**Kick-off: seven-drawer dispensing cabinet for tools and consumables**

A regional transport authority is tendering for cabinets that issue tools and spares in its depots when no storekeeper is on shift. We plan 200 a year.

**Use**
- Staff identify themselves by card, PIN or barcode and choose an item on a touchscreen. They get one drawer; the rest stay shut to them, also in a power cut.
- Without power, a supervisor with a key must reach all stock.
- About 100 issues a day for ten years.
- Depot fitters must be able to exchange a failed lock on site.

**Stock**
- Seven drawers, 32 kg each: two for items 40 mm high, two for 90 mm, two for 140 mm and one for 190 mm.
- Items up to 550 mm long. The whole drawer must be reachable from above.
- A 40 mm drawer must divide into at least 30 places.

**Loads**
- Full drawers are pushed shut at 0.5 m/s.
- A locked drawer holds against a hand's pull of 250 N.
- Users need somewhere to put parcels down while they use the screen, and will lean on it: 200 N.
- The cabinet stands free, as many depots may not drill their floors. Whatever drawers people try to pull out, also under the key, it needs a factor of two against tipping.
- Floors are up to 10 mm out of level.

**Limits**
- At most 850 mm wide for the doors, 950 mm deep, and 1,600 mm high so that staff see over it.
- At most 180 kg empty, for the depots' stair climbers.
- Dry indoor rooms up to 35 °C.

**Connections**
- 230 V, 50 Hz by an IEC C13 cord, 150 W at most.
- Wired network by RJ45, and mobile network where there is none.
- Staff cards are 125 kHz or 13.56 MHz.
- Add-on lockers must be able to take power and data from this cabinet.

**Design reasoning**

**What one issue asks of the cabinet**

The heaviest drawer will weigh about 13 kg, so with 32 kg of stock 45 kg moves. At 0.5 m/s that is ½ × 45 × 0.5² = 5.6 J at every shutting. A hundred issues a day, 365 days a year for ten years, over seven drawers, makes about 52,000 cycles each if they are shared evenly. The two hard cases are tipping, and drawers that must stay locked without power yet open by key.

**Sixteen steps under a console**

The stock heights suggest one grid, with drawers of one to four steps: 1, 1, 2, 2, 3, 3 and 4 make 16. Tray floor, gaps and rim take 9.7 mm of each drawer. A 50 mm step would leave 40.3 mm for 40 mm items, too little once sheets are coated and sag. I take 56.25 mm, which gives 46.5, 103, 159 and 215 mm inside and a drawer zone of 900 mm.

The console could stand beside the drawers, but its screen alone is 160 mm wide, and 760 + 160 = 920 mm misses the door. It goes on top, behind a ledge at 1,109 mm, and ends at about 1,420 mm. Its face leans back 20 degrees towards a standing user.

**One drawer out, whoever frees it**

With all feet under the cabinet, an open drawer's centre would lie 418 mm in front of them. One full drawer would tip with 45 × 0.418 = 19 kg m, and the other 182 kg, centred near mid-depth, would hold with 182 × 0.30 = 55 kg m. But 250 N on a blocked top drawer, 1.04 m up, add 27 kg m and would leave 55 / 46 = 1.2. So two outriggers under the base carry the front feet 150 mm further forward. With them 185 × 0.44 = 81 kg m hold against 45 × 0.268 + 27 = 39, a factor of 2.1.

A full cabinet that is pulled like this puts 2.6 kN on its front feet. Should one foot take it all, 112 mm ahead of the base's runner, that makes 291 N m, or 169 MPa in an outrigger of 64 × 12.7 mm. S235 yields at 235 MPa. Its weld to the runner is still to be worked out.

All seven drawers out would still tip with 293 × 0.268 = 79 kg m against 57. Even at the very back, 0.85 m behind the front feet, ballast for a factor of two would weigh (158 − 57) / 0.85 = 119 kg, and anchors are ruled out. Software can release one drawer at a time, but it has no say under the key. The limit must be mechanical.

A pin on each drawer's back turns a rocker as the drawer leaves. The rocker's two pins, at 15 mm radius, spread a stack of steel bars by 10 mm. The stack has 11.25 mm of room, so a second spread doesn't fit. A wave washer holds the rocker where the drawer leaves it. I estimate that the other drawers stop at 21 mm, and that drawers pulled together all stop by 27 mm. Rockers and bars are located by one laser-cut plate, so their pitch does not depend on the welded carcass.

**Locked without power, opened by a key**

A holding magnet would free every drawer in a power cut. I buy a rotary latch whose claw stays shut without current and holds 1 kN, four times the 250 N pull. Its solenoid pushes with 12 N at 24 mm. That is 290 N mm before friction; I count on 250 against an estimated 190 needed with 50 N of pull on the drawer. The claw then kicks the drawer out 14 mm. The striker's screws stand almost in line with the claw, which keeps down the bending of the drawer's back.

The key turns an 8 mm shaft with a 10 mm crank. A quarter turn lifts a comb-shaped bar by 14 mm, and its teeth lift the release levers of all latches.

**Stopping 45 kg before the latch does**

Full access needs full extension: 650 mm of travel for a 637 mm tray. Slides of a 45 kg class would have no reserve, so I take the 90 kg class. They want 19.05 to 19.85 mm a side, and the coated gap is 19.44 mm.

The latch must not be the buffer. A bought 9 J shock absorber meets each drawer's back in line with a partition. Over 9.5 mm it takes the 5.6 J with a mean of 590 N. Behind the latched position the slides' bumpers touch at 1.5 mm, the absorber's own stop at 2 mm, and the latch has room for 3 mm.

**Keeping hands out of the next drawer**

A tray's rim passes 5 mm under the drawer above. Fully out, its back stands 10 mm in front of the next front, too narrow for a hand. The slides don't come apart, and pin-socket screws hold the trays to them. A sheet guard closes the space over the top drawer, where the key's shaft runs. Its screws are reached only behind the rear panel, which has two key locks and six pin-socket screws.

**Folded sheet throughout**

No sheet part reaches more than a few thousand a year, and drawers come in four heights, so press tools don't pay. Laser and brake make every height from one scheme. Side panels, fronts and uprights are 1.52 mm DC01, trays 1.21 mm and partitions 0.76 mm, spot welded and powder coated. The base and latch rail are S235, 2.66 and 1.9 mm; the outriggers and the rear feet's plates are laser-cut from 12.7 mm S235 and welded under the base. Floor and roof have identical slots for the tabs of uprights and latch rail, so that slides and latches stand true during welding. Dividers are 0.61 mm galvanised sheet that drops into slots; 12 of them and two partitions make 39 places in a shallow drawer.

The interlock's plate, bars, rockers and arms are laser-cut S235, zinc plated; all but the plate are reamed for their pins. Rockers run on turned brass bushes instead of screw threads, because of the cycles; the override bar is guided by brass bushes too. The card pad must let the reader's field through, and the reader bay's liner has several small slopes; at 200 a year both are printed in PETG.

**Console, wiring and heat**

The screen, scanner, card reader, computer, router, 24 V supply and fuses are bought. Loads on the 24 V side add up to 3.6 A, or 86 W, with 1 A of it for add-on lockers. Two eight-channel boards on the latch rail drive the latches and read their switches. Latch and bus plugs differ in size, so they can't be swapped. No electrical part sits on a drawer, so no cable moves in use. An 80 mm fan of 64 m³/h carries 21 W per kelvin: about 100 W of heat warms the air by 5 K at free flow.

**Building it and getting back in**

Base, carcass, hood and drawers are welded and coated. The carcass goes onto the base, then top cover, lock, shaft, guard, override bar and dampers. Slides and drawers follow from the bottom up. Latches and dampers are set from behind on their shut drawers, each latch in slots of ±2.5 mm. The bench-built interlock comes next, then boards, console, rear panel and skirts.

A latch is exchanged from behind. A full cabinet weighs 198 + 224 = 422 kg and has no wheels, so a site must leave room behind it or empty it before moving it. The interlock plate hides the latch's hexagon bolts from a straight driver, so the fitter needs an open 8 mm spanner or takes off the drawers' arms and then the plate. That keeps both on one rail, but depot fitters have yet to try it.

**Verdict against the brief**

- **Size: met.** About 765 mm wide over screw heads, 920 mm deep from front feet to floor flange, and 1,420 mm high, against 850, 950 and 1,600 mm.
- **Empty mass: missed.** Base 23, carcass 53, top 8, console 17, drawers 69, slides 22 and mechanisms 6 make 198 kg, 10% over 180. Thinner carcass sheet would take away weight that the cabinet needs against tipping. So the drawers must travel separately and be fitted on site, with a check of the interlock; that leaves 198 − 69 = 129 kg for the stair climber, which the buyer must accept before release.
- **Stock heights, length and places: met,** with 46.5, 103, 159 and 215 mm, a 637 mm tray and 39 places. For 550 mm items the cross dividers are lifted out.
- **32 kg a drawer and full access: met,** on 90 kg slides with 650 mm of travel.
- **Shutting at 0.5 m/s: met** by calculation, 5.6 J against 9 J.
- **250 N on a locked drawer: not fully shown.** The latch holds 1 kN, and the striker's bolt has 168 MPa. The bending of the back's 1.52 mm sheet must be worked out before release.
- **Tipping: not shown yet.** I calculate a factor of 81 / 12 = 6.8 at rest with one full drawer out, and of 2.1 with 250 N on a blocked top drawer as well. That is 5% above two, and the cabinet's weight and its centre are estimates, to be checked on the first one built. If they fall short, the outriggers must grow, with 30 mm of depth left. Sites that may drill can also use the two anchor holes in the rear flange. The outriggers cost 3 kg and toe room: with their feet they stand 80 mm out in front and 78 mm high, where a user can trip over them. This hazard is open: they need a cover or bright marking, and the buyer must say if that will do. The interlock itself is to be tested. A hard jerk on a freed but blocked drawer may leave about 2 mm of set in its back, which must therefore be stiffened at the interlock's arm.
- **200 N on the ledge:** the roof's stiffener has 102 MPa if the roof sheet only keeps it from bending sideways. Nearer the console the sheets reach back unsupported; to be tested.
- **Access, power cut and key: met** in layout; the key's bar moves each pawl's nose 3 mm, out of a 2 mm hold. A user who pulls harder than 50 N may have to let go before the latch frees. Control ends at the drawer: no lids or scales check what is taken.
- **Lock exchange: to be tried** by depot fitters, and possible only where there is room to work behind the cabinet; the buyer must be asked to keep it free.
- **Floor out of level: met;** the M12 feet extend 13 mm with their weld nuts fully engaged, against 10 mm.
- **Power and connections: met,** at about 100 W of 150, with C14 inlet, RJ45, LTE, a reader for both cards and a locker socket.
- **35 °C rooms and ten years of issues: to be tested,** the latter at the busiest drawer's share.
- **200 a year: met** in choice of process; not costed.

design.py (build123d, millimetres) builds the pieces and their assembly, and ends with product, the parts list, where each made piece names the folder of its shop programs. Its other words: bodies: what moves as one, the first standing still; joins: how the copies of a body hold; joints: a tree, each at 0 in the pose drawn; stops: copies that meet at the end of a range; loops: pins that close a linkage; couples: gears, screws, belts and cables; followers: pushed along until they touch; cables: drawn only; order: each copy with the way it comes from, and how far; show: about six seconds of the product at work; along: threaded on before the wire is fixed; carries: the load of its use; yearly: how many are made in a year; spec: the ratings, loads, sizes and flows of such a product; drives: what moves each axis; tools: tool points with their payload. Part 1 of 4:

FILE: design.py
"""Seven-drawer dispensing cabinet with electric drawer latches, anti-tip interlock, key override and touchscreen console."""
import math

from build123d import *


# Sheet gauges. Every inside bend radius is one thickness.
THIN, LIGHT, SKIN, FRAME, HEAVY, PLATE, STOUT = 0.91, 1.21, 1.52, 1.9, 2.66, 3.04, 4.76
HEM, HEM_ANGLE = 5, 175  # on thin rims that a hand meets
EDGE_BREAK = 0.25  # coated sheets too large to tumble are brushed on both sides before folding; drawn where a hand meets the edge
M3_CLEAR, M4_CLEAR, M5_CLEAR, M6_CLEAR = 3.4, 4.5, 5.5, 6.6
CLINCH = {3: (4.2, 6.3, 1.5), 4: (5.4, 7.9, 2), 5: (6.4, 8.7, 2), 6: (8.7, 11, 4)}  # hole, body and height of the self-clinching nuts
STUD_CLEAR = 6.5  # passes the flange of an M4 weld stud
TAB_W, TAB_OUT, TAB_PLAY = 16, 1, 0.2  # uprights and latch rail stand in slots of floor and roof while they are welded

# Envelope
WIDTH, DEPTH, CHAMFER = 760, 805, 56
PLINTH, CARCASS, LEDGE = 151, 1055, 1109  # heights of the seams
SEAM = 1
SIDE, CORNER = WIDTH / 2, WIDTH / 2 - CHAMFER
INNER = SIDE - SKIN
REAR = DEPTH - THIN
FLOOR_TOP, ROOF_TOP = PLINTH + LIGHT, LEDGE - LIGHT
ROOF_UNDER = ROOF_TOP - LIGHT

# Base and skirts
SKIRT_FOOT, SKIRT_HEM, SILL = 2, 14, 15
SKIRT_SCREW_Z, SKIRT_PITCH, SKIRT_MID = 135, 270, 436
ANCHOR_Z, ANCHOR_OUT, ANCHOR_END = 6, 35, 330  # the floor flange stops short of the right corner
ANCHOR_X, ANCHOR_HOLE = (-330, 280), 11
CROSS_W, CROSS_HALF, BASE_LIP = 60, 320, 30
RUNNER_Y = (SKIN + CROSS_W, DEPTH - SKIN - CROSS_W)
RUNNER_W, RUNNER_H, RUNNER_BRIM = 76, 75, 27
RUNNER_END_H = 63  # of the cross members' ears, which close the runners' ends
FOOT_X, FOOT_Y, FOOT_H, FOOT_L, FOOT_PLATE, FOOT_PLATE_T, FOOT_CLEAR, FOOT_NUT = 300, (-50, 704), 28, 50, (64, 50), 12.7, 14, 10
OUTRIGGER_L, SKIRT_NOTCH = 265, (67, 80)  # the front feet stand ahead of the cabinet, against tipping
FOOT_COLLAR, FOOT_SEAT_HOLE = (14.8, 1.4), 15  # centres a weld nut DIN 929 M12
RUNNER_SCREWS = [(360, 200), (360, 700), (247, 450)]
FLOOR_SCREW_HEAD = (10, 1.5)  # the bottom drawer passes over it
CROSS_SCREW_Y = (SKIN + CROSS_W / 2, DEPTH - SKIN - CROSS_W / 2)

# Carcass
OPENING = 321  # half the width between the posts
POST_RETURN, REAR_FLANGE, PAN_FLANGE, REAR_BAND = 30, 30, 24, 14
PAN_Y = (62, 800)
REAR_SCREW_X, REAR_SCREW_Z = 364, (-400, 0, 400)
REAR_LOCK_X, REAR_LOCK_Z, REAR_LOCK_L, REAR_LOCK_HEAD, REAR_CAM, REAR_LIP_L = 325, 100, 16, (23, 2.5), (35, 16, 2), 840
CARCASS_MID = (PLINTH + CARCASS) / 2
UPRIGHT_Y, UPRIGHT_W, UPRIGHT_FOOT, UPRIGHT_HOLES = (116, 612), 56, 18, 32
ROOF_WINDOWS = [(-120, 620, 360, 210), (0, 420, 660, 110), (215, 580, 160, 130)]  # under the console
STIFFENER_Y, STIFFENER_HALF, STIFFENER_DEEP, STIFFENER_BRIM = 210, 373, 17, 18
BAND_MID, BAND_SCREW_Y = 1083, (743, 792)
RECESS_Y, RECESS = 640, (100, 18)
MAT_T, MAT_INSET, MAT_RIB, MAT_GROOVE = 3, 4, 6, 0.3  # the matting's own ribs, drawn shallow
TAPE_T = 0.8
CABLE_WAY, BUSH_HOLE = (150, 768), 20
P_CLIP_D, P_CLIP_W, P_CLIP_T, P_CLIP_BEND, P_CLIP_HOLE, P_CLIP_SCREW, P_CLIP_END = 8, 10, 1.2, 1, 4.4, 12, 17
P_CLIPS = [Pos(x, y, LEDGE) * Rot(0, 0, turn) for x, y, turn in ((-40, 497, 0), (130, 497, 0), (60, 768, 90))]  # screen, readers, lock bus
P_CLIP_SCREWS = [tuple((clip * Pos(P_CLIP_SCREW, 0)).position)[:2] for clip in P_CLIPS]

# A guard over the top drawer shuts off the key lock, its shaft and the way over the drawer's back. It is screwed on from behind the locked rear panel
GUARD_HALF, GUARD_Y, GUARD_Z, GUARD_LEDGE, GUARD_PLAY, GUARD_SIDE, GUARD_NOTCH = 319, 6, CARCASS + SEAM + LIGHT, 18, 0.5, 14, 17
LUG, LUG_X, LUG_Y, LUG_SCREW_X = (50, 20), 320, UPRIGHT_Y[1] + UPRIGHT_W / 2, 306

# Drawers stand on a grid of 16 steps; one step is sold as a 50 mm drawer
ZONE_Z, ZONE, STEPS = 155, 900, 16
PITCH = ZONE / STEPS
STACK = (1, 1, 2, 2, 3, 3, 4)  # steps of each drawer, from the top
DRAWER_Z = [ZONE_Z + ZONE - PITCH * sum(STACK[:k + 1]) for k in range(len(STACK))]
FRONT_Y, FRONT_HALF, FRONT_GAP = 12, 319, (2, 1)
LIP, LIP_ANGLE = 28, 30
TRAY_L, TRAY_RIM, TRAY_FLANGE, TRAY_DROP = 637, 10, 16, 3
TRAY_Y = FRONT_Y + SKIN
TRAY_Z = FRONT_GAP[0] + SKIN
BACK_Y = TRAY_Y + TRAY_L + SKIN
PARTITION_T, PARTITION_X, PARTITION_FOOT, DIVIDER_T = 0.76, 103, 12, 0.61
GRID, SLOT_W, EAR = 49, 1.4, 6
SLOT_Y = [TRAY_Y + GRID * k for k in range(1, TRAY_L // GRID)]
DIVIDERS = {1: range(12), 2: (3, 8), 3: (5,), 4: (5,)}  # slots that hold a divider
PAYLOAD = 32

# Three-member ball slides that don't come apart. They want 19.05 to 19.85 a side, and the coated gap is 19.44
SLIDE_L, SLIDE_H, SLIDE_DEEP, SLIDE_T, SLIDE_BALL = 650, 51, 19.6, 1.5, 4.5
SLIDE_MIDDLE_H, SLIDE_DRAWER_H, SLIDE_TRACK, SLIDE_WEB, SLIDE_LUG, SLIDE_ACCESS = 41.2, 31.4, 12, 5, 4, 10
SLIDE_Y, SLIDE_Z = 34, 24.5
SLIDE_SCREW_Y = (UPRIGHT_Y[0] - UPRIGHT_HOLES / 2, UPRIGHT_Y[0] + UPRIGHT_HOLES / 2, UPRIGHT_Y[1] + UPRIGHT_HOLES / 2)
DRAWER_SCREW_Y, SLIDE_BOSS = (78, 332, 577), (6.5, 3.2)
TRAY_HALF = OPENING - SLIDE_DEEP
TRAVEL, OVERTRAVEL = 650, 1.5  # a latched drawer stands this far off the slides' bumpers

DAMPER_X, DAMPER_Z, DAMPER_D, DAMPER_L, DAMPER_ROD, DAMPER_BUTTON, DAMPER_NUT = PARTITION_X, 18, 12, 52, 3.2, (8, 3), (14, 5)
DAMPER_STROKE, DAMPER_SPARE = 10, 2  # its nuts set the stroke that is left behind a latched drawer

# Latch rail: the interlock is screwed to its left flange, the dampers to its web and the latches to its right flange, and the override bar runs on its lip
RAIL_X, RAIL_Y, RAIL_FORE, RAIL_DEEP, RAIL_LIP, RAIL_LIP_TOP, RAIL_FOOT = (88, 262), 693, 32, 55, 30, 1058, 24
RAIL_BACK, LIP_BACK, FLANGE_Y = RAIL_Y + FRAME, RAIL_Y + RAIL_DEEP, 675
PIVOT_D, PIVOT_L, PIVOT_FLANGE, PIVOT_BORE, PIVOT_PLAY, PIVOT_LEAD, RUN_GAP = 11, 3.6, (16, 1.5), 5.2, 0.1, 0.3, 0.3
GUIDE_Z, GUIDE_SLOT = [ZONE_Z + step * PITCH - 6 for step in (2, 9, 15)], 11.3

# Electric rotary latch, about the striker bolt's axis in the face that is screwed to the rail
# A claw holds the bolt, and a pawl the claw. The solenoid's 12 N turn the pawl with 250 N mm; 190 N mm free it under 50 N of pull, the claw's own kick of 20 N and the damper's 9 N.
# The pawl is home only when the claw is shut, and the latch's switch reads the pawl.
LATCH_Y, LATCH_Z, LATCH_SET = 682, 39, 2.5  # the latch is set in slots, with the drawer a gauge's thickness off its bumpers
LATCH_OVER = 3  # room behind the latched bolt: bumpers and damper both stop the drawer before it is used up
LATCH_W, LATCH_FRONT, LATCH_REAR, LATCH_LOW, LATCH_HIGH, LATCH_MOUTH = 18, -19, 62, -39, 11, 9
LATCH_SCREWS, LATCH_PLUG, LEVER_T = [(27, 5.5), (52, 5.5)], (3, -11), 3
CLAW_AT, CLAW_PIN, CLAW_R, CLAW_TURN, CLAW_STOP, CLAW_PLAY = (0, -12), 5, 18, 50, (13, 3), 1.6
PAWL_AT, PAWL_PIN, PAWL_ARM, TAIL_END, TAIL_UNDER = (15, -29), 4, 29, 76, -32
PLUNGER_Z, PLUNGER_D, PLUNGER_Y, PUSH_PIN_D, STROKE = -5, 8, (41, 58), 3, 5
BOLT_D, BOLT_L, BOLT_COLLAR = 6, 22, (8, 3)
STRIKER_X, STRIKER_Z, STRIKER_END, STRIKER_FOOT, STRIKER_SET = 252, (20, 50), 7, 31, 1
STRIKER_SCREWS = [(274, 28), (274, 42)]  # in line with the claw

# Anti-tip interlock, built on a plate of its own. On the plate, x runs to the front and y up
# Each drawer's pin turns a rocker, whose two pins spread a stack of bars by 10 mm. The stack has room for one such spread, with power or under the key:
# while one drawer is out the others stop at 21 mm, and drawers that come out together all stop at 27 mm. The first 17 mm are free, for the latch's kick.
# Rockers and bars are located by the plate alone; a drawer's pin may run 3.5 mm high or low in its fork.
# With one drawer out at its rated load and the others empty, the cabinet's weight holds more than twice what tips it.
INTERLOCK_Y, ROCKER_Z, ROCKER_R, ROCKER_PIVOT, ROCKER_TURN = 708, 22, 22, 10, 63  # it turns this far to each side of upright
FORK_L, FORK_ROOT, FORK_GAP, FORK_PRONG = 28, 9.5, 8.1, 7
CAM_R, CAM_LEAD = 15, 45  # its pins stand on dead centre when the fork leans this far forward, and the drawer takes it past that
PEG_D, PEG_SHORT, PEG_LONG, PEG_PLAY, STOP_SLOT = 7.1, 8, 10, 0.3, 8  # the pins are self-clinching standoffs M4
PEG_HOLE = 7.16  # by an oversize 9/32 inch reamer; once plated, it is the 7.14 +0.08/0 that they clinch in
WAVE_BORE, WAVE_D, WAVE_T, WAVE_HIGH, WAVE_FREE = 10.2, 16, 0.2, 0.8, 1.23  # its 30 N hold the rocker where the drawer leaves it
ROCKER_FOOT, ROCKER_JOURNAL, ROCKER_WASHER = (16, 3.6), STOUT + WAVE_HIGH, (5.3, 15, 1)
STACK_WINDOW, STACK_SLACK, STACK_GAP, STACK_FRONT, STACK_SPINE, STACK_PEG = 8.5, 1.2, 0.2, 18, (-33.5, -19.5), 8
STACK_RUN = CAM_R + PEG_D / 2 - STACK_WINDOW + STACK_SLACK
INTERLOCK_X = (-38, 45)  # the plate's edges
ARM_PEG, ARM_X, ARM_Z, ARM_W, ARM_KNEE, ARM_FOOT, ARM_SET = (25, 17), 74, (6, 50), 16, 690, 70, 2  # the pin stands behind and above its rocker's axis
ARM_SCREWS, ARM_PEG_L = [(x, z) for x in (14, 50) for z in (14, 42)], 12
FORK_LEAN = math.degrees(math.atan2(*ARM_PEG))  # backward, with the drawer shut

# Key override. Shaft, bracket and crank are built on the bench and go in from behind; the coupling floats on the lock's spigot
KEY_X, LOCK_D, LOCK_FLATS, LOCK_L, LOCK_HEAD, LOCK_PLUG, SPIGOT = 221, 19, 16, 20, (22, 5), 13, 8
LOCK_HOLE, LOCK_CLEAR = (19.5, 16.4), (21, 18)  # across and between the flats: the hole that holds a lock, and one that lets it pass
SHAFT_D, SHAFT_BAR, SHAFT_Y, BUSH_D, BUSH_PRESS, PIN_D = 8, 7.94, (33, 747), 10, 0.08, 3  # 5/16 inch bright bar in 8 mm bores
COUPLING_D, COUPLING_Y, COUPLING_L, COUPLING_SQUARE, COUPLING_PILOT, BREAK = 16, 22.2, 30, (8.2, 9), (8.4, 12), 0.5
BRACKET, BRACKET_HOLES, SHAFT_WAY, BUSH_FLANGE, BUSH_L = (56, 22), (42, 0), 24, (15, 1), 4.5
BUSH_Y, BUSH_BORE, COLLAR_D, COLLAR_L = RAIL_BACK + FRAME, 8.15, 16, 8  # the bush's free bore closes to 8 E10 in the bracket
COLLAR_Y = (BUSH_Y - BUSH_L - RUN_GAP - COLLAR_L, BUSH_Y + BUSH_FLANGE[1] + RUN_GAP)
CRANK_R, CRANK_T, CRANK_HUB, CRANK_END, CRANK_PIN, CRANK_PRESS, KEY_TURN = 10, 7.94, 9, 6, (5, 14), 4.97, 90
CRANK_Y = SHAFT_Y[1] - CRANK_T
SHAFT_PIN_Y = (44, CRANK_Y + CRANK_T / 2)  # coupling, crank
CRANK_THROW = CRANK_R * math.sin(math.radians(KEY_TURN / 2))
GUIDE_X, BAR_W, BAR_HEAD, BAR_LIFT = 245, 24, 8, 2 * CRANK_THROW
TOOTH_END, TOOTH_H, TOOTH_GAP = 277, 6, 2

# Lock boards, eight channels each
BOARD_W, BOARD_L, BOARD_T, BOARD_CORNER, BOARD_X, STANDOFF = 56, 440, 1.6, 3, 140, 10
BOARD_Z = (ZONE_Z + 12 * PITCH, ZONE_Z + 4 * PITCH)
BOARD_HOLES = [(-21, k * PITCH) for k in (-3, -1, 1, 3)] + [(21, -188), (21, 188)]
CHANNEL_X, CHANNEL_Y, PLUG_PITCH = -21, [(k - 3.5) * PITCH for k in range(8)], 2.5
BUS_X, BUS_Y, BUS_PITCH = 14, (210, -210), 3.96  # the bus has JST VH plugs and the latches JST XH, so that neither fits the other's socket

# Console. On the face, x runs to the left, y up the slope and z inward.
FACE_Y, FACE_L, FACE_LEAN, FACE_RETURN, FACE_SILL, ROOF_FALL = 339, 332, 20, 65, 16, 9.5
LEAN, FALL = math.radians(FACE_LEAN), math.radians(ROOF_FALL)
FACE = Plane((0, FACE_Y, LEDGE), x_dir=(-1, 0, 0), z_dir=(0, math.cos(LEAN), -math.sin(LEAN)))
FACE_SCREW_S, FACE_SCREW_IN = (53, 303), 11
STRIP_L, STRIP_LEG = 280, (24, 30)
SCREEN_S, SCREEN_WINDOW = 172, (136, 237)
SCREEN_BODY, GASKET_T, GASKET_GAP, VESA = (160, 262, 28), 2, 1.4, 75
SCREEN_SOCKETS = [(SCREEN_BODY[0] / 2, y, 20) for y in (-115, -95, -75)]  # power, video and touch, in the left edge
BRIDGE_L, BRIDGE_HALF, BRIDGE_BRIM = 110, 85, 22
BRIDGE_STUDS = [(x, SCREEN_S + s) for x in (-97, 97) for s in (-40, 40)]
BAY_X, BAY_S, BAY, BAY_DEEP, BAY_FLANGE = -156, 152, (86, 99), 60, 22
BAY_STUDS = [(BAY_X + x, BAY_S + s) for x in (-34, 34) for s in (-63, 63)]
PAD_W, PAD_RISE, PAD_DEEP, PAD_WALL, PAD_FOOT, PAD_CHEEK = 60, 59, 36, 3.2, 10, 6
PAD_SCREWS, SCANNER_SCREWS = [(-18, 30), (18, 30)], [(-18, 46), (18, 46)]
THROAT_Y, THROAT_DEEP, CHIN_Y, CHIN_DEEP, CHEEK_T, CHEEK_DEEP, LINER_PLAY = (-15.5, 28), 20, (25, 34), 38, 2, 14, 0.3
SCANNER, SCANNER_DEEP, SCANNER_FOOT, SCANNER_WINDOW = (44, 34, 24), 16, (48, 2), (30, 16)
READER, READER_ALONG = (44, 38, 6), 45
HOOD_FLANGE, HOOD_SCREWS = 28, [(x, y) for x in (-365, 365) for y in (500, 765)]
CONSOLE_REAR, CONSOLE_BACK_H = DEPTH - SKIN, 248
CONSOLE_SCREWS = [(x, z) for x in (-366, 366) for z in (40, 210)] + [(0, 236)]

# Electronics
DECK_X, DECK_Y, DECK_H, DECK_BRIM = (-340, 125), (555, 735), 14, 20
DECK_Z = LEDGE + DECK_H
DECK_SCREWS = [(x, y) for x in (-325, 105) for y in (DECK_Y[0] - 11, DECK_Y[1] + 11)]
SUPPLY_AT, SUPPLY, SUPPLY_HOLES, SUPPLY_PITCH = (-275, 645), (97, 159, 30), (77, 117), 9.5
FUSES_AT, FUSES, FUSES_HOLES, FUSES_PITCH = (-180, 660), (40, 100, 32), (0, 80), 12
COMPUTER_AT, COMPUTER, COMPUTER_HOLES = (-45, 625), (160, 110, 45), (120, 80)
ROUTER_AT, ROUTER, ROUTER_HOLES = (83, 625), (70, 90, 28), (0, 60)
INLET_AT, INLET_CUT, INLET_HOLES, INLET_T = (-280, 125), (27.5, 47.5), (40, 0), 3  # IEC 60320 C14
NETWORK_AT, NETWORK_D, LINK_AT, LINK_D, AERIAL_AT, AERIAL_D = (70, 80), 20, (120, 110), 16, (30, 180), 12
FAN_AT, FAN_S, FAN_T, FAN_HOLES, FAN_BORE, FAN_HUB = (260, 130), 80, 25, 71.5, 76.4, 35
VENT_AT, VENT_SLOT = (-120, 60), (4, 50)

UP, DOWN, LEFT, RIGHT, FORE, AFT = (0, 0, 1), (0, 0, -1), (-1, 0, 0), (1, 0, 0), (0, -1, 0), (0, 1, 0)
ON = (Align.CENTER, Align.CENTER, Align.MIN)
UNDER = (Align.CENTER, Align.CENTER, Align.MAX)


# Sheet-metal features

def section(corners, t):
    """The section of a folded sheet: corners are the mould lines of one face, and the metal lies to their left."""
    near = [Vector(*c) for c in corners]
    ways = [(b - a).normalized() for a, b in zip(near, near[1:])]
    lefts = [Vector(-w.Y, w.X) for w in ways]
    far = [p + (m + n) * t / (1 + m.dot(n)) for p, m, n in zip(near, [lefts[0], *lefts], [*lefts, lefts[-1]])]
    with BuildSketch() as sketch:
        Polygon(*near, *reversed(far), align=None)
        for a, b, p, q in zip(ways, ways[1:], near[1:], far[1:]):
            outside, inside = (p, q) if a.cross(b).Z > 0 else (q, p)
            fillet(sketch.vertices().sort_by_distance(outside)[0], 2 * t)
            fillet(sketch.vertices().sort_by_distance(inside)[0], t)
    return sketch.sketch


def bend(plane, a, b, angle, t):
    """Folds the edge a-b of a sheet that lies on plane, left of that edge. Returns the new wall's plane: origin mid-bend, y outward."""
    a, b = plane.from_local_coords(a), plane.from_local_coords(b)
    edge = Plane((a + b) / 2, x_dir=a - b, z_dir=plane.z_dir)
    half = (b - a).length / 2
    axis = Axis(edge.from_local_coords((0, 0, 2 * t if angle > 0 else -t)), edge.x_dir * math.copysign(1, angle))
    cut = Face(Wire.make_polygon([edge.from_local_coords(p) for p in ((-half, 0, 0), (half, 0, 0), (half, 0, t), (-half, 0, t))]))
    revolve(cut, axis, abs(angle))
    return Plane(Vector(Vertex(edge.origin).rotate(axis, abs(angle))), x_dir=edge.x_dir, z_dir=edge.z_dir.rotate(axis, abs(angle)))


def hem(plane, start, end, top, t):
    """Turns over a sheet's upper edge, which lies at y = top on its plane."""
    with BuildSketch(bend(plane, (end, top), (start, top), HEM_ANGLE, t)) as leg:
        Rectangle(end - start, HEM, align=(Align.CENTER, Align.MIN))
    extrude(leg.sketch, t)


def break_edges(piece, size, shortest=5):
    """Breaks the cut edges of a folded sheet along both its skins, but for round holes and the short edges at corners. With no size, the sheet stays as the laser leaves it."""
    if not size:
        return
    beside = {}
    for face in piece.faces():
        for edge in face.edges():
            beside.setdefault(edge, []).append(face)
    skins = list(piece.faces().sort_by(SortBy.AREA)[-2:])
    for face in skins:  # each skin runs on round its bends
        for edge in face.edges():
            skins += [other for other in beside[edge] if other not in skins and other.normal_at(edge @ 0.5).dot(face.normal_at(edge @ 0.5)) > 0.999]
    chamfer([edge for edge in piece.edges().filter_by(GeomType.LINE) if edge.length > shortest and sum(face in skins for face in beside[edge]) == 1], size)


def setback(angle, t):
    """From the outer mould line to where the bend begins."""
    return 2 * t * math.tan(math.radians(angle) / 2)


def both_sides(half):
    """A symmetric outline from its right half, counter-clockwise."""
    return [*half, *[(-x, y) for x, y in reversed(half)]]


def across(y):
    """The plane of x and z at depth y; it extrudes toward the front."""
    return Plane.XZ.offset(-y)


def grid(size, about=(0, 0)):
    """The corners of a hole pattern; a size of 0 gives a single row."""
    return [(about[0] + x, about[1] + y) for x in sorted({-size[0] / 2, size[0] / 2}) for y in sorted({-size[1] / 2, size[1] / 2})]


def mirrored(piece):
    with BuildPart() as left:
        add(piece)
        mirror(about=Plane.YZ, mode=Mode.REPLACE)
    return left.part


# Base

def make_runner_right(broken=EDGE_BREAK):
    """Origin: under the floor, on the cabinet's middle plane."""
    outer, inner, low = FOOT_X + RUNNER_W / 2, FOOT_X - RUNNER_W / 2, HEAVY - RUNNER_H
    with BuildPart() as runner:
        profile = section([(INNER, -BASE_LIP), (INNER, 0), (outer, 0), (outer, low), (inner, low), (inner, 0), (inner - RUNNER_BRIM, 0)], HEAVY)
        extrude(across(RUNNER_Y[1]) * profile, RUNNER_Y[1] - RUNNER_Y[0])
        with Locations((FOOT_X, FOOT_Y[1], low)):
            Hole(FOOT_CLEAR / 2, 2 * HEAVY)
        with Locations(*RUNNER_SCREWS):
            Hole(CLINCH[6][0] / 2, 2 * HEAVY)
        with Locations(Plane.YZ.offset(INNER)):
            with Locations(*[(SKIRT_MID + k * SKIRT_PITCH, SKIRT_SCREW_Z - PLINTH) for k in (-1, 0, 1)]):
                Hole(CLINCH[4][0] / 2, 2 * HEAVY)
        break_edges(runner, broken)
    return runner.part


def make_runner_left(broken=EDGE_BREAK):
    return mirrored(make_runner_right(broken))


def make_cross_member(broken=EDGE_BREAK):
    """Origin: middle of the top face. An ear at each end is welded to both walls of a runner, and keeps it square over its foot."""
    half = CROSS_W / 2
    with BuildPart() as member:
        extrude(Plane.YZ * section([(half, -BASE_LIP), (half, 0), (-half, 0), (-half, -BASE_LIP)], HEAVY), CROSS_HALF, both=True)
        with BuildSketch(across(half)) as ears:
            with Locations((-FOOT_X, -RUNNER_H), (FOOT_X, -RUNNER_H)):
                Rectangle(RUNNER_W, RUNNER_END_H, align=(Align.CENTER, Align.MIN))
            fillet(ears.vertices().group_by(Axis.Y)[0], 2 * HEAVY)
        extrude(amount=HEAVY)
        fillet(member.edges().filter_by(Axis.Y).filter_by(lambda edge: (edge @ 0.5).Y > 0 and abs((edge @ 0.5).Z + BASE_LIP) < 0.01), 2 * HEAVY)
        Hole(CLINCH[6][0] / 2, 2 * HEAVY)
        with Locations(across(-half)):
            with Locations(*[(k * SKIRT_PITCH, SKIRT_SCREW_Z - PLINTH) for k in (-1, 0, 1)]):
                Hole(CLINCH[4][0] / 2, 2 * HEAVY)
        break_edges(member, broken)
    return member.part


def make_foot_plate():
    """Spreads a foot's load to the runner's walls."""
    with BuildPart() as plate:
        with BuildSketch():
            RectangleRounded(*FOOT_PLATE, 3)
            Circle(FOOT_SEAT_HOLE / 2, mode=Mode.SUBTRACT)
        extrude(amount=FOOT_PLATE_T)
    return plate.part


def make_outrigger():
    """Origin: on its foot's axis, in the underside. Welded under a runner, it carries a front foot."""
    with BuildPart() as outrigger:
        with BuildSketch():
            with Locations((0, -FOOT_PLATE[1] / 2)):
                RectangleRounded(FOOT_PLATE[0], OUTRIGGER_L, 10, align=(Align.CENTER, Align.MIN))
            Circle(FOOT_SEAT_HOLE / 2, mode=Mode.SUBTRACT)
        extrude(amount=FOOT_PLATE_T)
    return outrigger.part


def make_front_skirt(broken=EDGE_BREAK):
    """Origin: on the floor, middle of the front."""
    top, flange = PLINTH + SKIN, OPENING - 2
    with BuildPart() as skirt:
        outline = [(-SIDE + 0.3, CHAMFER - 0.3), (-CORNER, 0), (CORNER, 0), (SIDE - 0.3, CHAMFER - 0.3)]
        extrude(Plane.XY.offset(SKIRT_FOOT) * section(outline, SKIN), PLINTH - SEAM - SKIRT_FOOT)
        with BuildSketch(across(SKIN)):  # relief for the sill's bend
            with Locations((0, top - 2 * SKIN - 1)):
                Rectangle(2 * flange + 2 * SKIN, 5, align=(Align.CENTER, Align.MIN))
        extrude(amount=SKIN, mode=Mode.SUBTRACT)
        extrude(Plane.YZ * section([(SILL, top), (0, top), (0, SKIRT_SCREW_Z)], SKIN), flange, both=True)
        with Locations(across(0)):
            with Locations(*[(k * SKIRT_PITCH, SKIRT_SCREW_Z) for k in (-1, 0, 1)]):
                Hole(M4_CLEAR / 2, 2 * SKIN)
        break_edges(skirt, broken)
        with Locations((-FOOT_X, 0, 0), (FOOT_X, 0, 0)):  # notches that pass over the front feet and their outriggers
            Box(SKIRT_NOTCH[0], CHAMFER, SKIRT_NOTCH[1], align=ON, mode=Mode.SUBTRACT)
    return skirt.part


def make_side_skirt_right(broken=EDGE_BREAK):
    """Origin: on the floor, in the outer face."""
    with BuildPart() as skirt:
        extrude(across(DEPTH - SKIN) * section([(-SKIRT_HEM, SKIRT_FOOT), (0, SKIRT_FOOT), (0, PLINTH - SEAM)], SKIN), DEPTH - SKIN - CHAMFER - SEAM)
        with Locations(Plane.YZ):
            with Locations(*[(SKIRT_MID + k * SKIRT_PITCH, SKIRT_SCREW_Z) for k in (-1, 0, 1)]):
                Hole(M4_CLEAR / 2, 2 * SKIN)
        break_edges(skirt, broken)
    return skirt.part


def make_side_skirt_left(broken=EDGE_BREAK):
    return mirrored(make_side_skirt_right(broken))


def make_rear_skirt(broken=EDGE_BREAK):
    """Origin: on the floor, middle of its inner face. The cabinet stands free; the flange has holes for sites that want it anchored."""
    low, high, out = ANCHOR_Z + 2.5 * HEAVY, PLINTH - SEAM, SKIN + ANCHOR_OUT
    with BuildPart() as skirt:
        with BuildSketch(across(HEAVY)):
            with Locations((0, low)):
                Rectangle(WIDTH, high - low, align=(Align.CENTER, Align.MIN))
        extrude(amount=HEAVY)
        extrude(Plane.YZ.offset(-SIDE) * section([(0, 2 * low), (0, ANCHOR_Z), (out, ANCHOR_Z)], HEAVY), SIDE + ANCHOR_END)
        with Locations(*[(x, out / 2 + HEAVY, ANCHOR_Z + HEAVY) for x in ANCHOR_X]):
            Hole(ANCHOR_HOLE / 2, 2 * HEAVY)
        with Locations(across(0)):
            with Locations(*[(k * SKIRT_PITCH, SKIRT_SCREW_Z) for k in (-1, 0, 1)]):
                Hole(M4_CLEAR / 2, 2 * HEAVY)
        break_edges(skirt, broken)
    return skirt.part


# Carcass

def make_side_panel(broken=EDGE_BREAK):
    """Origin: half-way up the cabinet's middle plane. Turned over, it is the left one."""
    flange = SIDE - REAR_FLANGE
    outline = [(OPENING, POST_RETURN), (OPENING, OPENING - CORNER), (SIDE, CHAMFER), (SIDE, REAR), (flange + 2.5 * SKIN, REAR)]
    with BuildPart() as panel:
        extrude(section(outline, SKIN), (CARCASS - PLINTH) / 2, both=True)
        lip = section([(REAR_SCREW_X, REAR), (flange, REAR), (flange, DEPTH - REAR_LOCK_L)], SKIN)  # a rear lock's cam bears on its edge
        extrude(lip, REAR_LIP_L / 2, both=True)
        with Locations(across(REAR)):
            with Locations(*[(REAR_SCREW_X, z) for z in REAR_SCREW_Z]):
                Hole(CLINCH[4][0] / 2, 2 * SKIN)
        break_edges(panel, broken)
    return panel.part


FLOOR_SCREWS = [(s * x, y) for s in (1, -1) for x, y in RUNNER_SCREWS] + [(0, y) for y in CROSS_SCREW_Y]
RAIL_TABS = [(RAIL_X[0] + FRAME / 2, FLANGE_Y), (RAIL_X[1] - FRAME / 2, RAIL_Y + RAIL_DEEP / 2)]
UPRIGHT_TABS = [(s * (OPENING + SKIN / 2), y) for s in (1, -1) for y in UPRIGHT_Y]


def tab_slots():
    """The same in floor and roof, so that slides and latches stand true to each other."""
    with BuildSketch() as slots:
        for places, t in ((RAIL_TABS, FRAME), (UPRIGHT_TABS, SKIN)):
            with Locations(*places):
                Rectangle(t + TAB_PLAY, TAB_W + TAB_PLAY)
    return slots.sketch


def make_floor():
    """Origin: underside, middle of the cabinet's front."""
    edge, post = INNER - 2 * LIGHT, POST_RETURN + 2
    with BuildPart() as floor:
        with BuildSketch():
            Polygon(*both_sides([(OPENING - 0.5, SILL + SEAM), (OPENING - 0.5, post), (edge - CHAMFER + post, post), (edge, CHAMFER), (edge, PAN_Y[1] + 2)]), align=None)
        extrude(amount=LIGHT)
        extrude(across(PAN_Y[1]) * section([(-INNER, PAN_FLANGE), (-INNER, 0), (INNER, 0), (INNER, PAN_FLANGE)], LIGHT), PAN_Y[1] - PAN_Y[0])
        extrude(tab_slots(), LIGHT, mode=Mode.SUBTRACT)
        with Locations(*FLOOR_SCREWS):
            Hole(M6_CLEAR / 2, 2 * LIGHT)
    return floor.part


def lock_hole(over, flats):
    """The cut-out of a 19 mm cam lock."""
    with BuildSketch() as hole:
        Circle(over / 2)
        Rectangle(2 * over, flats, mode=Mode.INTERSECT)
    return hole.sketch


def make_roof():
    """Origin: top face, middle of the cabinet's front."""
    edge, front, drop, band = INNER - 2 * LIGHT, 3 * LIGHT, CARCASS - PAN_FLANGE - ROOF_TOP, CARCASS + SEAM - ROOF_TOP
    with BuildPart() as roof:
        with BuildSketch():
            Polygon(*both_sides([(OPENING, front), (edge, CHAMFER + 3), (edge, PAN_Y[1])]), align=None)
            for x, y, wide, long in ROOF_WINDOWS:
                with Locations((x, y)):
                    RectangleRounded(wide, long, 20, mode=Mode.SUBTRACT)
        extrude(amount=-LIGHT)
        for side in (-1, 1):
            corners = [(side * INNER, drop), (side * INNER, 0), (side * (edge - 5), 0)]
            extrude(across(PAN_Y[1]) * section(corners[::side], LIGHT), PAN_Y[1] - PAN_Y[0])
            with Locations(Plane.YZ.offset(side * INNER)):
                with Locations(*[(y, BAND_MID - ROOF_TOP) for y in BAND_SCREW_Y]):
                    Hole(CLINCH[4][0] / 2, 2 * LIGHT)
        extrude(Plane.YZ * section([(10, 0), (LIGHT, 0), (LIGHT, band), (GUARD_LEDGE, band)], LIGHT), FRONT_HALF, both=True)  # the guard lies on its return
        extrude(across(2 * LIGHT) * Pos(KEY_X, BAND_MID - ROOF_TOP) * lock_hole(*LOCK_CLEAR), LIGHT, mode=Mode.SUBTRACT)
        extrude(tab_slots(), -LIGHT, mode=Mode.SUBTRACT)
        with Locations(*HOOD_SCREWS, *DECK_SCREWS, *P_CLIP_SCREWS):
            Hole(CLINCH[4][0] / 2, 2 * LIGHT)
        with Locations(CABLE_WAY):
            Hole(BUSH_HOLE / 2 + 6, 2 * LIGHT)
    return roof.part


def make_roof_stiffener():
    """Origin: under the roof. It carries what is laid or leans on the ledge."""
    low = LIGHT - STIFFENER_DEEP
    with BuildPart() as stiffener:
        extrude(Plane.YZ * section([(STIFFENER_BRIM, 0), (0, 0), (0, low), (-STIFFENER_BRIM, low)], LIGHT), STIFFENER_HALF, both=True)
    return stiffener.part


def make_top_guard():
    """Origin: underside, middle of the cabinet's front. Its front wall is caught between the roof and the roof's return."""
    rear, inset = LUG_Y + FRAME + LIGHT, 2 * LIGHT + 0.5
    wall, flange, axis = ROOF_UNDER - GUARD_PLAY - GUARD_Z, BAND_MID + LUG[1] / 2 - GUARD_Z, BAND_MID - GUARD_Z
    with BuildPart() as guard:
        extrude(Plane.YZ * section([(GUARD_Y, wall), (GUARD_Y, 0), (rear, 0), (rear, flange)], LIGHT), GUARD_HALF - inset, both=True)
        sides = section([(-GUARD_HALF, GUARD_SIDE), (-GUARD_HALF, 0), (GUARD_HALF, 0), (GUARD_HALF, GUARD_SIDE)], LIGHT)
        extrude(across(rear - inset) * sides, rear - GUARD_Y - 2 * inset)
        with BuildSketch(across(rear)):  # notches for the lock and the shaft
            with Locations((KEY_X, axis - GUARD_NOTCH)):
                RectangleRounded(2 * GUARD_NOTCH, 2 * wall, 5, align=(Align.CENTER, Align.MIN))
        extrude(amount=rear, mode=Mode.SUBTRACT)
        with Locations(across(rear)):
            with Locations((-LUG_SCREW_X, axis), (LUG_SCREW_X, axis)):
                Hole(6 / 2, 2 * LIGHT)
    return guard.part


def make_guard_lug():
    """Welded to a rear upright, from which its nut stands out along -x."""
    with BuildPart() as lug:
        with BuildSketch():
            RectangleRounded(*LUG, 2)
            with Locations((LUG_SCREW_X - LUG_X, 0)):
                Circle(CLINCH[4][0] / 2, mode=Mode.SUBTRACT)
        extrude(amount=FRAME)
    return lug.part


def make_upright():
    """Origin: foot of the face that takes the slides, which looks to -x. Nuts are pressed in at the steps that have a drawer."""
    deep, half, high = INNER - OPENING, UPRIGHT_W / 2, ROOF_UNDER - FLOOR_TOP
    with BuildPart() as upright:
        extrude(section([(deep - 2 * SKIN, half), (0, half), (0, -half), (deep - 2 * SKIN, -half)], SKIN), high)
        with Locations((SKIN / 2, 0, high / 2)):
            Box(SKIN, TAB_W, high + 2 * TAB_OUT)
        for side in (-1, 1):  # the feet end clear of the floor's and the roof's flanges
            corners = [(deep, side * (half + UPRIGHT_FOOT)), (deep, side * (half - SKIN)), (deep - 10, side * (half - SKIN))]
            extrude(Plane.XY.offset(PAN_FLANGE + 2) * section(corners[::-side], SKIN), CARCASS - FLOOR_TOP - 2 * PAN_FLANGE - 4)
        with Locations(Plane.YZ):
            with Locations((0, ZONE_Z + SLIDE_Z + (STEPS - 1) / 2 * PITCH - FLOOR_TOP)):
                with GridLocations(UPRIGHT_HOLES, PITCH, 2, STEPS):
                    Hole(CLINCH[4][0] / 2, 2 * SKIN)
    return upright.part


STEP_Z = [ZONE_Z + k * PITCH for k in range(STEPS)]
STANDOFFS = [(BOARD_X - x, z + y) for z in BOARD_Z for x, y in BOARD_HOLES]


def make_latch_rail():
    """Origin: on the cabinet's middle plane, in the web's front face, at floor level. It has slots for a latch and a hole for a damper at every step."""
    (left, right), low, high = RAIL_X, FLOOR_TOP + 2 * FRAME, ROOF_UNDER - 2 * FRAME
    with BuildPart() as rail:
        extrude(Plane.XY.offset(low) * section([(left + FRAME, -RAIL_FORE), (left + FRAME, 0), (right, 0), (right, RAIL_DEEP - 2 * FRAME)], FRAME), high - low)
        extrude(Plane.XY.offset(low) * section([(right, RAIL_DEEP / 2), (right, RAIL_DEEP), (right - RAIL_LIP, RAIL_DEEP)], FRAME), RAIL_LIP_TOP - low)
        ends = section([(-RAIL_FOOT, FLOOR_TOP), (FRAME, FLOOR_TOP), (FRAME, ROOF_UNDER), (-RAIL_FOOT, ROOF_UNDER)], FRAME)
        extrude(Plane.YZ.offset(left + 6) * ends, right - left - 12)
        with Locations(*[(x, y - RAIL_Y, (low + high) / 2) for x, y in RAIL_TABS]):
            Box(FRAME, TAB_W, ROOF_UNDER - FLOOR_TOP + 2 * TAB_OUT)
        with BuildSketch(across(FRAME)):
            with Locations(*STANDOFFS):
                Circle(4.2 / 2)
            with Locations(*[(DAMPER_X, step + DAMPER_Z) for step in STEP_Z]):
                Circle(DAMPER_D / 2 + 0.15)
            with Locations((KEY_X, BAND_MID)):
                Circle(SHAFT_WAY / 2)
                with Locations(*grid(BRACKET_HOLES)):
                    Circle(CLINCH[4][0] / 2)
        extrude(amount=FRAME, mode=Mode.SUBTRACT)
        with BuildSketch(Plane.YZ.offset(right - FRAME)):
            with Locations(*[(LATCH_Y - RAIL_Y + y, step + LATCH_Z + z) for step in STEP_Z for y, z in LATCH_SCREWS]):
                SlotCenterToCenter(2 * LATCH_SET, M5_CLEAR)
        extrude(amount=FRAME, mode=Mode.SUBTRACT)
        with Locations(across(RAIL_DEEP)):
            with Locations(*[(GUIDE_X, z) for z in GUIDE_Z]):
                Hole(CLINCH[5][0] / 2, 2 * FRAME)
        with Locations(Plane.YZ.offset(left)):
            with Locations(*[(FLANGE_Y - RAIL_Y, z) for z in GUIDE_Z]):
                Hole(CLINCH[5][0] / 2, 2 * FRAME)
    return rail.part


def make_shaft_bracket():
    """Origin: on the shaft's axis, in the face that lies on the rail."""
    with BuildPart() as bracket:
        with BuildSketch():
            RectangleRounded(*BRACKET, 3)
            Circle(BUSH_D / 2, mode=Mode.SUBTRACT)
            with Locations(*grid(BRACKET_HOLES)):
                Circle(M4_CLEAR / 2, mode=Mode.SUBTRACT)
        extrude(amount=FRAME)
    return bracket.part


def make_rear_panel(broken=EDGE_BREAK):
    """Origin: in the outer face, half-way up the side panels. Two key locks keep it shut over the latches."""
    low, high = FLOOR_TOP + 0.3 - CARCASS_MID, LEDGE - REAR_BAND - SEAM - CARCASS_MID
    with BuildPart() as panel:
        with BuildSketch(across(0)):
            with Locations((0, (low + high) / 2)):
                Rectangle(WIDTH - 4, high - low - 6 * THIN)
        extrude(amount=THIN)
        extrude(Plane.YZ * section([(-SKIRT_HEM, low), (0, low), (0, high), (-SKIRT_HEM, high)], THIN), SIDE - REAR_FLANGE - 4, both=True)
        for side in (-1, 1):
            extrude(across(0) * Pos(side * REAR_LOCK_X, REAR_LOCK_Z) * lock_hole(*LOCK_HOLE), THIN, mode=Mode.SUBTRACT)
        with Locations(across(0)):
            with Locations(*[(s * REAR_SCREW_X, z) for s in (-1, 1) for z in REAR_SCREW_Z]):
                Hole(5.5 / 2, 2 * THIN)
        break_edges(panel, broken)
    return panel.part


def make_top_cover(broken=EDGE_BREAK):
    """Origin: top face, middle of the front. Its flanges are the top band; the rear one is short, so that the override shaft passes under it."""
    top, inset = Plane((0, 0, 0), x_dir=LEFT, z_dir=DOWN), 2 * LIGHT
    slant, relief = setback(45, LIGHT), 0.5
    outline = both_sides([(CORNER - slant, inset), (SIDE - inset, CHAMFER + slant), (SIDE - inset, DEPTH - inset)])
    with BuildPart() as cover:
        with BuildSketch(top):
            Polygon(*outline, align=None)
        extrude(amount=LIGHT)
        for a, b in zip(outline, outline[1:] + outline[:1]):
            a, b = Vector(*a), Vector(*b)
            way, half = (b - a).normalized() * relief, (b - a).length / 2
            high = (REAR_BAND if min(a.Y, b.Y) > DEPTH / 2 else LEDGE - CARCASS - SEAM) - inset
            with BuildSketch(bend(top, a + way, b - way, 90, LIGHT)):
                Polygon(*both_sides([(half - relief, 0), (half + 0.25, 2), (half + 0.25, high)]), align=None)
            extrude(amount=LIGHT)
        extrude(across(LIGHT) * Pos(KEY_X, BAND_MID - LEDGE) * lock_hole(*LOCK_HOLE), LIGHT, mode=Mode.SUBTRACT)
        with BuildSketch(Plane.YZ.offset(-SIDE), Plane.YZ.offset(SIDE - LIGHT)):
            with Locations((RECESS_Y, BAND_MID - LEDGE)):
                RectangleRounded(*RECESS, 1)
            with Locations(*[(y, BAND_MID - LEDGE) for y in BAND_SCREW_Y]):
                Circle(5 / 2)
        extrude(amount=LIGHT, mode=Mode.SUBTRACT)
        with Locations(*HOOD_SCREWS, *DECK_SCREWS, *P_CLIP_SCREWS):
            Hole(6 / 2, 2 * LIGHT)
        with Locations(CABLE_WAY):
            Hole(BUSH_HOLE / 2, 2 * LIGHT)
        break_edges(cover, broken)
    return cover.part


MAT_HALF = SIDE - MAT_INSET
MAT_GROOVES = [k * MAT_RIB for k in range(-int(MAT_HALF // MAT_RIB), int(MAT_HALF // MAT_RIB) + 1)]
MAT_OUTLINE = both_sides([(CORNER - 2, MAT_INSET), (MAT_HALF, CHAMFER + 2), (MAT_HALF, FACE_Y - SEAM + (MAT_HALF - CORNER) / math.cos(LEAN)), (CORNER, FACE_Y - SEAM)])


def make_ledge_mat():
    """Origin: underside, middle of the cabinet's front. Cut from fine-ribbed matting, with the ribs from front to back."""
    with BuildPart() as mat:
        with BuildSketch():
            Polygon(*MAT_OUTLINE, align=None)
        extrude(amount=MAT_T)
        with BuildSketch(Plane.XY.offset(MAT_T)):
            with Locations(*[(x, 0) for x in MAT_GROOVES]):
                Rectangle(MAT_GROOVE, DEPTH, align=(Align.CENTER, Align.MIN))
        extrude(amount=-MAT_GROOVE, mode=Mode.SUBTRACT)
    return mat.part


def make_mat_tape():
    """Sticky on both sides."""
    with BuildPart() as tape:
        with BuildSketch():
            Polygon(*MAT_OUTLINE, align=None)
        extrude(amount=TAPE_T)
    return tape.part


# Drawers. Their origin is on the cabinet's front plane, at the bottom of their lowest step.

def drawer_front(steps, broken):
    top, angle = steps * PITCH - FRONT_GAP[1], math.radians(LIP_ANGLE)
    rise = 2 * SKIN / math.tan(angle / 2)
    peak = top - 2 * SKIN + rise  # the mould line of the lip's bend
    reach = rise + LIP - 2 * SKIN
    with BuildPart() as front:
        corners = [(TRAY_Y + TRAY_FLANGE, TRAY_Z), (TRAY_Y, TRAY_Z), (TRAY_Y, peak), (TRAY_Y - reach * math.sin(angle), peak - reach * math.cos(angle))]
        extrude(Plane.YZ * section(corners, SKIN), FRONT_HALF, both=True)
        break_edges(front, broken)
    return front.part


def drawer_tray(steps):
    top, first, last = steps * PITCH - TRAY_DROP, TRAY_Y, TRAY_Y + TRAY_L
    with BuildPart() as tray:
        corners = [(-TRAY_HALF - TRAY_RIM, top - LIGHT), (-TRAY_HALF, top - LIGHT), (-TRAY_HALF, TRAY_Z), (TRAY_HALF, TRAY_Z), (TRAY_HALF, top - LIGHT), (TRAY_HALF + TRAY_RIM, top - LIGHT)]
        extrude(across(last - 2 * LIGHT) * section(corners, LIGHT), TRAY_L - 4 * LIGHT)
        for side in (-1, 1):  # flanges for the spot welds of front and back
            corners = [(side * (TRAY_HALF - TRAY_FLANGE), first), (side * TRAY_HALF, first), (side * TRAY_HALF, last), (side * (TRAY_HALF - TRAY_FLANGE), last)]
            extrude(Plane.XY.offset(TRAY_Z + 5) * section(corners[::side], LIGHT), top - TRAY_Z - 10)
        with BuildSketch(Plane.YZ):  # slots for the dividers' ears
            with Locations(*[(y, top - EAR) for y in SLOT_Y]):
                Rectangle(SLOT_W, EAR, align=(Align.CENTER, Align.MIN))
        extrude(amount=TRAY_HALF + 3, both=True, mode=Mode.SUBTRACT)
        with Locations(Plane.YZ):
            with Locations(*[(y, SLIDE_Z) for y in DRAWER_SCREW_Y]):
                Hole(M4_CLEAR / 2, OPENING)
    return tray.part


def drawer_back(steps):
    top, low = steps * PITCH - TRAY_DROP, TRAY_Z - SKIN
    with BuildPart() as back:
        extrude(Plane.YZ * section([(BACK_Y - TRAY_FLANGE - 2, low), (BACK_Y, low), (BACK_Y, top), (BACK_Y - TRAY_RIM, top)], SKIN), TRAY_HALF - 3, both=True)
        with Locations(across(BACK_Y)):  # striker and interlock arm are screwed on from behind, out of a user's reach
            with Locations(*STRIKER_SCREWS, *ARM_SCREWS):
                Hole(CLINCH[5][0] / 2, 2 * SKIN)
    return back.part


def inside_height(steps):
    """From the tray's floor to the top of partitions and dividers."""
    return steps * PITCH - TRAY_DROP - TRAY_Z - LIGHT - 2


def drawer_partition(steps):
    """Origin: middle of the foot of its wall. Welded to tray, front and back, it stiffens all three."""
    t, half = PARTITION_T, TRAY_L / 2
    top = inside_height(steps) - 2 * t
    with BuildPart() as partition:
        extrude(across(0) * section([(0, top), (0, 0), (PARTITION_FOOT, 0)], t), half - 2 * t, both=True)
        extrude(Plane.XY.offset(4) * section([(PARTITION_FOOT, half), (0, half), (0, -half), (PARTITION_FOOT, -half)], t), top - 10)
        hem(Plane.YZ, TRAY_RIM + 2 - half, half - TRAY_RIM - 2, top, t)
        with BuildSketch(Plane.YZ):
            with Locations((0, inside_height(steps) * 0.6)):
                with GridLocations(GRID, 1, len(SLOT_Y), 1):
                    Rectangle(SLOT_W, top, align=(Align.CENTER, Align.MIN))
        extrude(amount=PARTITION_FOOT, mode=Mode.SUBTRACT)
    return partition.part

def drawer_divider(steps):
    """Origin: middle of its lower edge."""
    high, half = inside_height(steps), TRAY_HALF - LIGHT - 0.8
    ear, top = high + 2 - EAR + 0.5, high - 2 * DIVIDER_T
    with BuildPart() as divider:
        with BuildSketch():
            Polygon(*both_sides([(half - 2, 0), (half, 2), (half, ear), (TRAY_HALF + 0.5, ear), (TRAY_HALF + 0.5, top)]), align=None)
            for side in (-1, 1):  # slots over the partitions, with room for their feet
                x = side * (PARTITION_X + PARTITION_T / 2)
                with Locations((x, 0)):
                    Rectangle(SLOT_W + 1, high * 1.2 + 2, mode=Mode.SUBTRACT)
                with Locations((x + side * PARTITION_FOOT / 2, 0)):
                    Rectangle(PARTITION_FOOT + SLOT_W + 1, 4, mode=Mode.SUBTRACT)
        extrude(amount=DIVIDER_T)
        for start, end in ((1 - half, -PARTITION_X - 6), (2 - PARTITION_X, PARTITION_X - 2), (PARTITION_X + 6, half - 1)):
            hem(Plane.XY, start, end, top, DIVIDER_T)
    return divider.part


def make_front_50(broken=EDGE_BREAK):
    return drawer_front(1, broken)


def make_front_100(broken=EDGE_BREAK):
    return drawer_front(2, broken)


def make_front_150(broken=EDGE_BREAK):
    return drawer_front(3, broken)


def make_front_200(broken=EDGE_BREAK):
    return drawer_front(4, broken)


def make_tray_50():
    return drawer_tray(1)


def make_tray_100():
    return drawer_tray(2)


def make_tray_150():
    return drawer_tray(3)


def make_tray_200():
    return drawer_tray(4)


def make_back_50():
    return drawer_back(1)


def make_back_100():
    return drawer_back(2)


def make_back_150():
    return drawer_back(3)


def make_back_200():
    return drawer_back(4)


def make_partition_50():
    return drawer_partition(1)


def make_partition_100():
    return drawer_partition(2)


def make_partition_150():
    return drawer_partition(3)


def make_partition_200():
    return drawer_partition(4)


def make_divider_50():
    return drawer_divider(1)


def make_divider_100():
    return drawer_divider(2)


def make_divider_150():
    return drawer_divider(3)


def make_divider_200():
    return drawer_divider(4)


def make_striker():
    """Its blade carries the bolt beside the latch."""
    low, high = STRIKER_Z
    with BuildPart() as striker:
        extrude(Plane.XY.offset(low) * section([(STRIKER_X, LATCH_Y + STRIKER_END), (STRIKER_X, BACK_Y), (STRIKER_X + STRIKER_FOOT, BACK_Y)], STOUT), high - low)
        with BuildSketch(across(BACK_Y + STOUT)):
            with Locations(*STRIKER_SCREWS):
                SlotCenterToCenter(2 * STRIKER_SET, M5_CLEAR, rotation=90)
        extrude(amount=STOUT, mode=Mode.SUBTRACT)
        with Locations(Plane.YZ.offset(STRIKER_X)):
            with Locations((LATCH_Y, LATCH_Z)):
                Hole(BOLT_D / 2, 2 * STOUT)  # M6
    return striker.part


def make_interlock_arm():
    """It carries the drawer's pin past the rocker's screw. Its slots set the pin's tip 1.5 mm clear of the bars, and its wide foot keeps the pin in the fork when a blocked drawer is tugged."""
    (low, high), base, y, z = ARM_Z, BACK_Y + 3 * STOUT, INTERLOCK_Y + ARM_PEG[0], ROCKER_Z + ARM_PEG[1]
    under, over = z - ARM_W / 2, z + ARM_W / 2
    with BuildPart() as arm:
        with BuildSketch(Plane.YZ.offset(ARM_X - STOUT)):
            Polygon((base, low), (ARM_KNEE, under), (y, under), (y, over), (ARM_KNEE, over), (base, high), align=None)
            with Locations((y, z)):
                Circle(ARM_W / 2)
                Circle(PEG_HOLE / 2, mode=Mode.SUBTRACT)
        extrude(amount=STOUT)
        extrude(Plane.XY.offset(low) * section([(ARM_X - ARM_FOOT, BACK_Y), (ARM_X, BACK_Y), (ARM_X, base)], STOUT), high - low)
        with BuildSketch(across(BACK_Y + STOUT)):
            with Locations(*ARM_SCREWS):
                SlotCenterToCenter(2 * ARM_SET, M5_CLEAR)
        extrude(amount=STOUT, mode=Mode.SUBTRACT)
    return arm.part


def slide_channel(height, web, lip, turned, back, front):
    """One member of a ball slide: it runs along x and opens along z, from web to lip, with the cabinet at z = 0."""
    low = min(web, lip)
    with BuildPart() as rail:
        with BuildSketch(Plane.YZ.offset(back)):
            with Locations((0, low)):
                Rectangle(height, abs(lip - web), align=(Align.CENTER, Align.MIN))
            with Locations((0, low + (SLIDE_T if web < lip else -SLIDE_T))):
                Rectangle(height - 2 * SLIDE_T - 2 * turned, abs(lip - web), align=(Align.CENTER, Align.MIN), mode=Mode.SUBTRACT)
            with Locations((0, (web + lip) / 2)):
                Rectangle(height - 2 * SLIDE_T, abs(lip - web) - 2 * SLIDE_T, mode=Mode.SUBTRACT)
        extrude(amount=front - back)
        fillet(rail.edges().filter_by(Axis.X).group_by(Axis.Z)[0 if web < lip else -1], SLIDE_T)
    return rail.part


def ball_rows(x, outer, inner):
    return [Location((x, s * (outer + inner - 2 * SLIDE_T) / 4, SLIDE_TRACK), (0, 90, 0)) for s in (-1, 1)]


def slide_lug(x, low, high):
    """Each member's rear lug meets one of the next member after half the travel."""
    with Locations((x, 8.5, low)):
        Box(SLIDE_LUG, 5, high - low, align=(Align.MIN, Align.CENTER, Align.MIN))


SLIDE_END = OVERTRAVEL / 2  # the middle rail stands midway between bumper and tab
SLIDE_REAR = 2 - SLIDE_L + SLIDE_END
SLIDE_CATCH = SLIDE_REAR + SLIDE_LUG + TRAVEL / 2


def make_cabinet_rail():
    with BuildPart() as rail:
        add(slide_channel(SLIDE_H, 0, SLIDE_DEEP - 2, 1.5, -SLIDE_L, 0))
        with Locations(*ball_rows(-SLIDE_L / 2, SLIDE_H, SLIDE_MIDDLE_H)):
            Cylinder(SLIDE_BALL / 2 + 0.05, SLIDE_L + 1, mode=Mode.SUBTRACT)
        with Locations((-SLIDE_L, 0, 0)):
            Box(2, SLIDE_H / 3, SLIDE_DEEP - 3, align=(Align.MIN, Align.CENTER, Align.MIN))  # the bumper at the back
        slide_lug(SLIDE_CATCH, SLIDE_T, SLIDE_WEB - 0.4)
        with Locations(*[(SLIDE_Y - y, 0, 0) for y in SLIDE_SCREW_Y]):
            Hole(M4_CLEAR / 2, 2 * SLIDE_T)
    return rail.part


def make_middle_rail():
    with BuildPart() as rail:
        add(slide_channel(SLIDE_MIDDLE_H, SLIDE_WEB, SLIDE_DEEP - 1.6, 1.5, SLIDE_REAR, -SLIDE_T - SLIDE_END))
        with Locations(*[(SLIDE_Y - y, 0, SLIDE_WEB) for y in SLIDE_SCREW_Y]):
            Hole(SLIDE_ACCESS / 2, 2 * SLIDE_T)  # lets the cabinet's screws through
        with Locations(*ball_rows(-0.74 * SLIDE_L, SLIDE_H, SLIDE_MIDDLE_H), *ball_rows(-0.26 * SLIDE_L, SLIDE_MIDDLE_H, SLIDE_DRAWER_H)):
            Cylinder(SLIDE_BALL / 2, 0.44 * SLIDE_L)
        slide_lug(SLIDE_REAR, SLIDE_T + 0.4, SLIDE_WEB)
        slide_lug(SLIDE_CATCH + SLIDE_END, SLIDE_WEB + SLIDE_T, SLIDE_TRACK + 2)
    return rail.part


def make_drawer_rail():
    with BuildPart() as rail:
        add(slide_channel(SLIDE_DRAWER_H, SLIDE_DEEP, 8, 0, SLIDE_REAR + SLIDE_END, 0))
        with Locations(*ball_rows(-SLIDE_L / 2, SLIDE_MIDDLE_H, SLIDE_DRAWER_H)):
            Cylinder(SLIDE_BALL / 2 + 0.05, SLIDE_L + 1, mode=Mode.SUBTRACT)
        with Locations((0, 0, SLIDE_DEEP)):
            Box(SLIDE_T, SLIDE_H / 3, SLIDE_DEEP - 3, align=(Align.MAX, Align.CENTER, Align.MAX))  # pushes the middle rail home
        slide_lug(SLIDE_REAR + SLIDE_END, SLIDE_TRACK - 2, SLIDE_DEEP - SLIDE_T)
        with Locations(*[(SLIDE_Y - y, 0, SLIDE_DEEP) for y in SLIDE_SCREW_Y]):
            Hole(SLIDE_ACCESS / 2, 2 * SLIDE_T)
        with Locations(*[(SLIDE_Y - y, 0, SLIDE_DEEP) for y in DRAWER_SCREW_Y]):
            Cylinder(SLIDE_BOSS[0] / 2, SLIDE_BOSS[1], align=UNDER)  # drawn collars, tapped M4
            Hole(4 / 2, SLIDE_BOSS[1])
    return rail.part


# Electric latch, bought. Its springs, coil and switch are inside the case

LEVER_PLANE = Plane.YZ.offset((LATCH_W - LEVER_T) / 2)


def make_latch_case():
    wall, (first, last), (reach, pin) = 1.5, PLUNGER_Y, CLAW_STOP
    front, low, high, arm = LATCH_FRONT + wall, LATCH_LOW + wall, LATCH_HIGH - wall, PAWL_ARM + 4
    with BuildPart() as case:
        with BuildSketch(Plane.YZ):
            with Locations((LATCH_FRONT, LATCH_LOW)):
                RectangleRounded(LATCH_REAR - LATCH_FRONT, LATCH_HIGH - LATCH_LOW, 2, align=(Align.MIN, Align.MIN))
            with Locations((LATCH_OVER + BOLT_D / 2, 0)):
                RectangleRounded(-2 * LATCH_FRONT, LATCH_MOUTH, BOLT_D / 2, align=(Align.MAX, Align.CENTER), mode=Mode.SUBTRACT)
            with Locations(*LATCH_SCREWS):
                Circle(5 / 2, mode=Mode.SUBTRACT)  # M5
        extrude(amount=LATCH_W)
        with BuildSketch(LEVER_PLANE.offset(-0.3)):  # room for claw and pawl, round their pins
            Polygon((front, low), (LATCH_REAR, low), (LATCH_REAR, -10), (arm, -10), (arm, 1.5), (16, 1.5), (16, high), (front, high), align=None)
            for place, d in ((CLAW_AT, CLAW_PIN), (PAWL_AT, PAWL_PIN), (Vector(CLAW_AT) + Vector(pin / 2, -reach).rotate(Axis.Z, CLAW_TURN), pin)):
                with Locations(place):
                    Circle(d / 2, mode=Mode.SUBTRACT)
        extrude(amount=LEVER_T + 0.6, mode=Mode.SUBTRACT)
        with Locations(Location((LATCH_W / 2, last, PLUNGER_Z), (90, 0, 0))):
            Cylinder(PLUNGER_D / 2 + 0.1, last - first + STROKE, align=ON, mode=Mode.SUBTRACT)
            Cylinder(PUSH_PIN_D / 2 + 0.1, last - PAWL_ARM, align=ON, mode=Mode.SUBTRACT)
        with Locations((LATCH_PLUG[0], LATCH_REAR, LATCH_PLUG[1])):
            Box(4, 4, 11)  # four leads leave here
    return case.part


def make_latch_claw():
    """Drawn shut. Its spring turns it open, and its long jaw then kicks the drawer 14 mm out."""
    half = BOLT_D / 2
    with BuildPart() as claw:
        with BuildSketch(LEVER_PLANE):
            with Locations(CLAW_AT):
                Circle(CLAW_R)
                Polygon((0, 0), (-1.5 * CLAW_R, -CLAW_R), (0, -2 * CLAW_R), align=None, mode=Mode.INTERSECT)  # the sear, and the rim that the pawl rides on
                Circle(7.2)
                Polygon((half, 0), (7, 0), (9, 12), (6, 20.3), (half, 20.3), align=None)
                Polygon((-half - CLAW_PLAY, 0), (-half - CLAW_PLAY, 15), (-10, 11), (-7, 0), align=None)
                Circle(CLAW_PIN / 2 + 0.05, mode=Mode.SUBTRACT)
        extrude(amount=LEVER_T)
    return claw.part
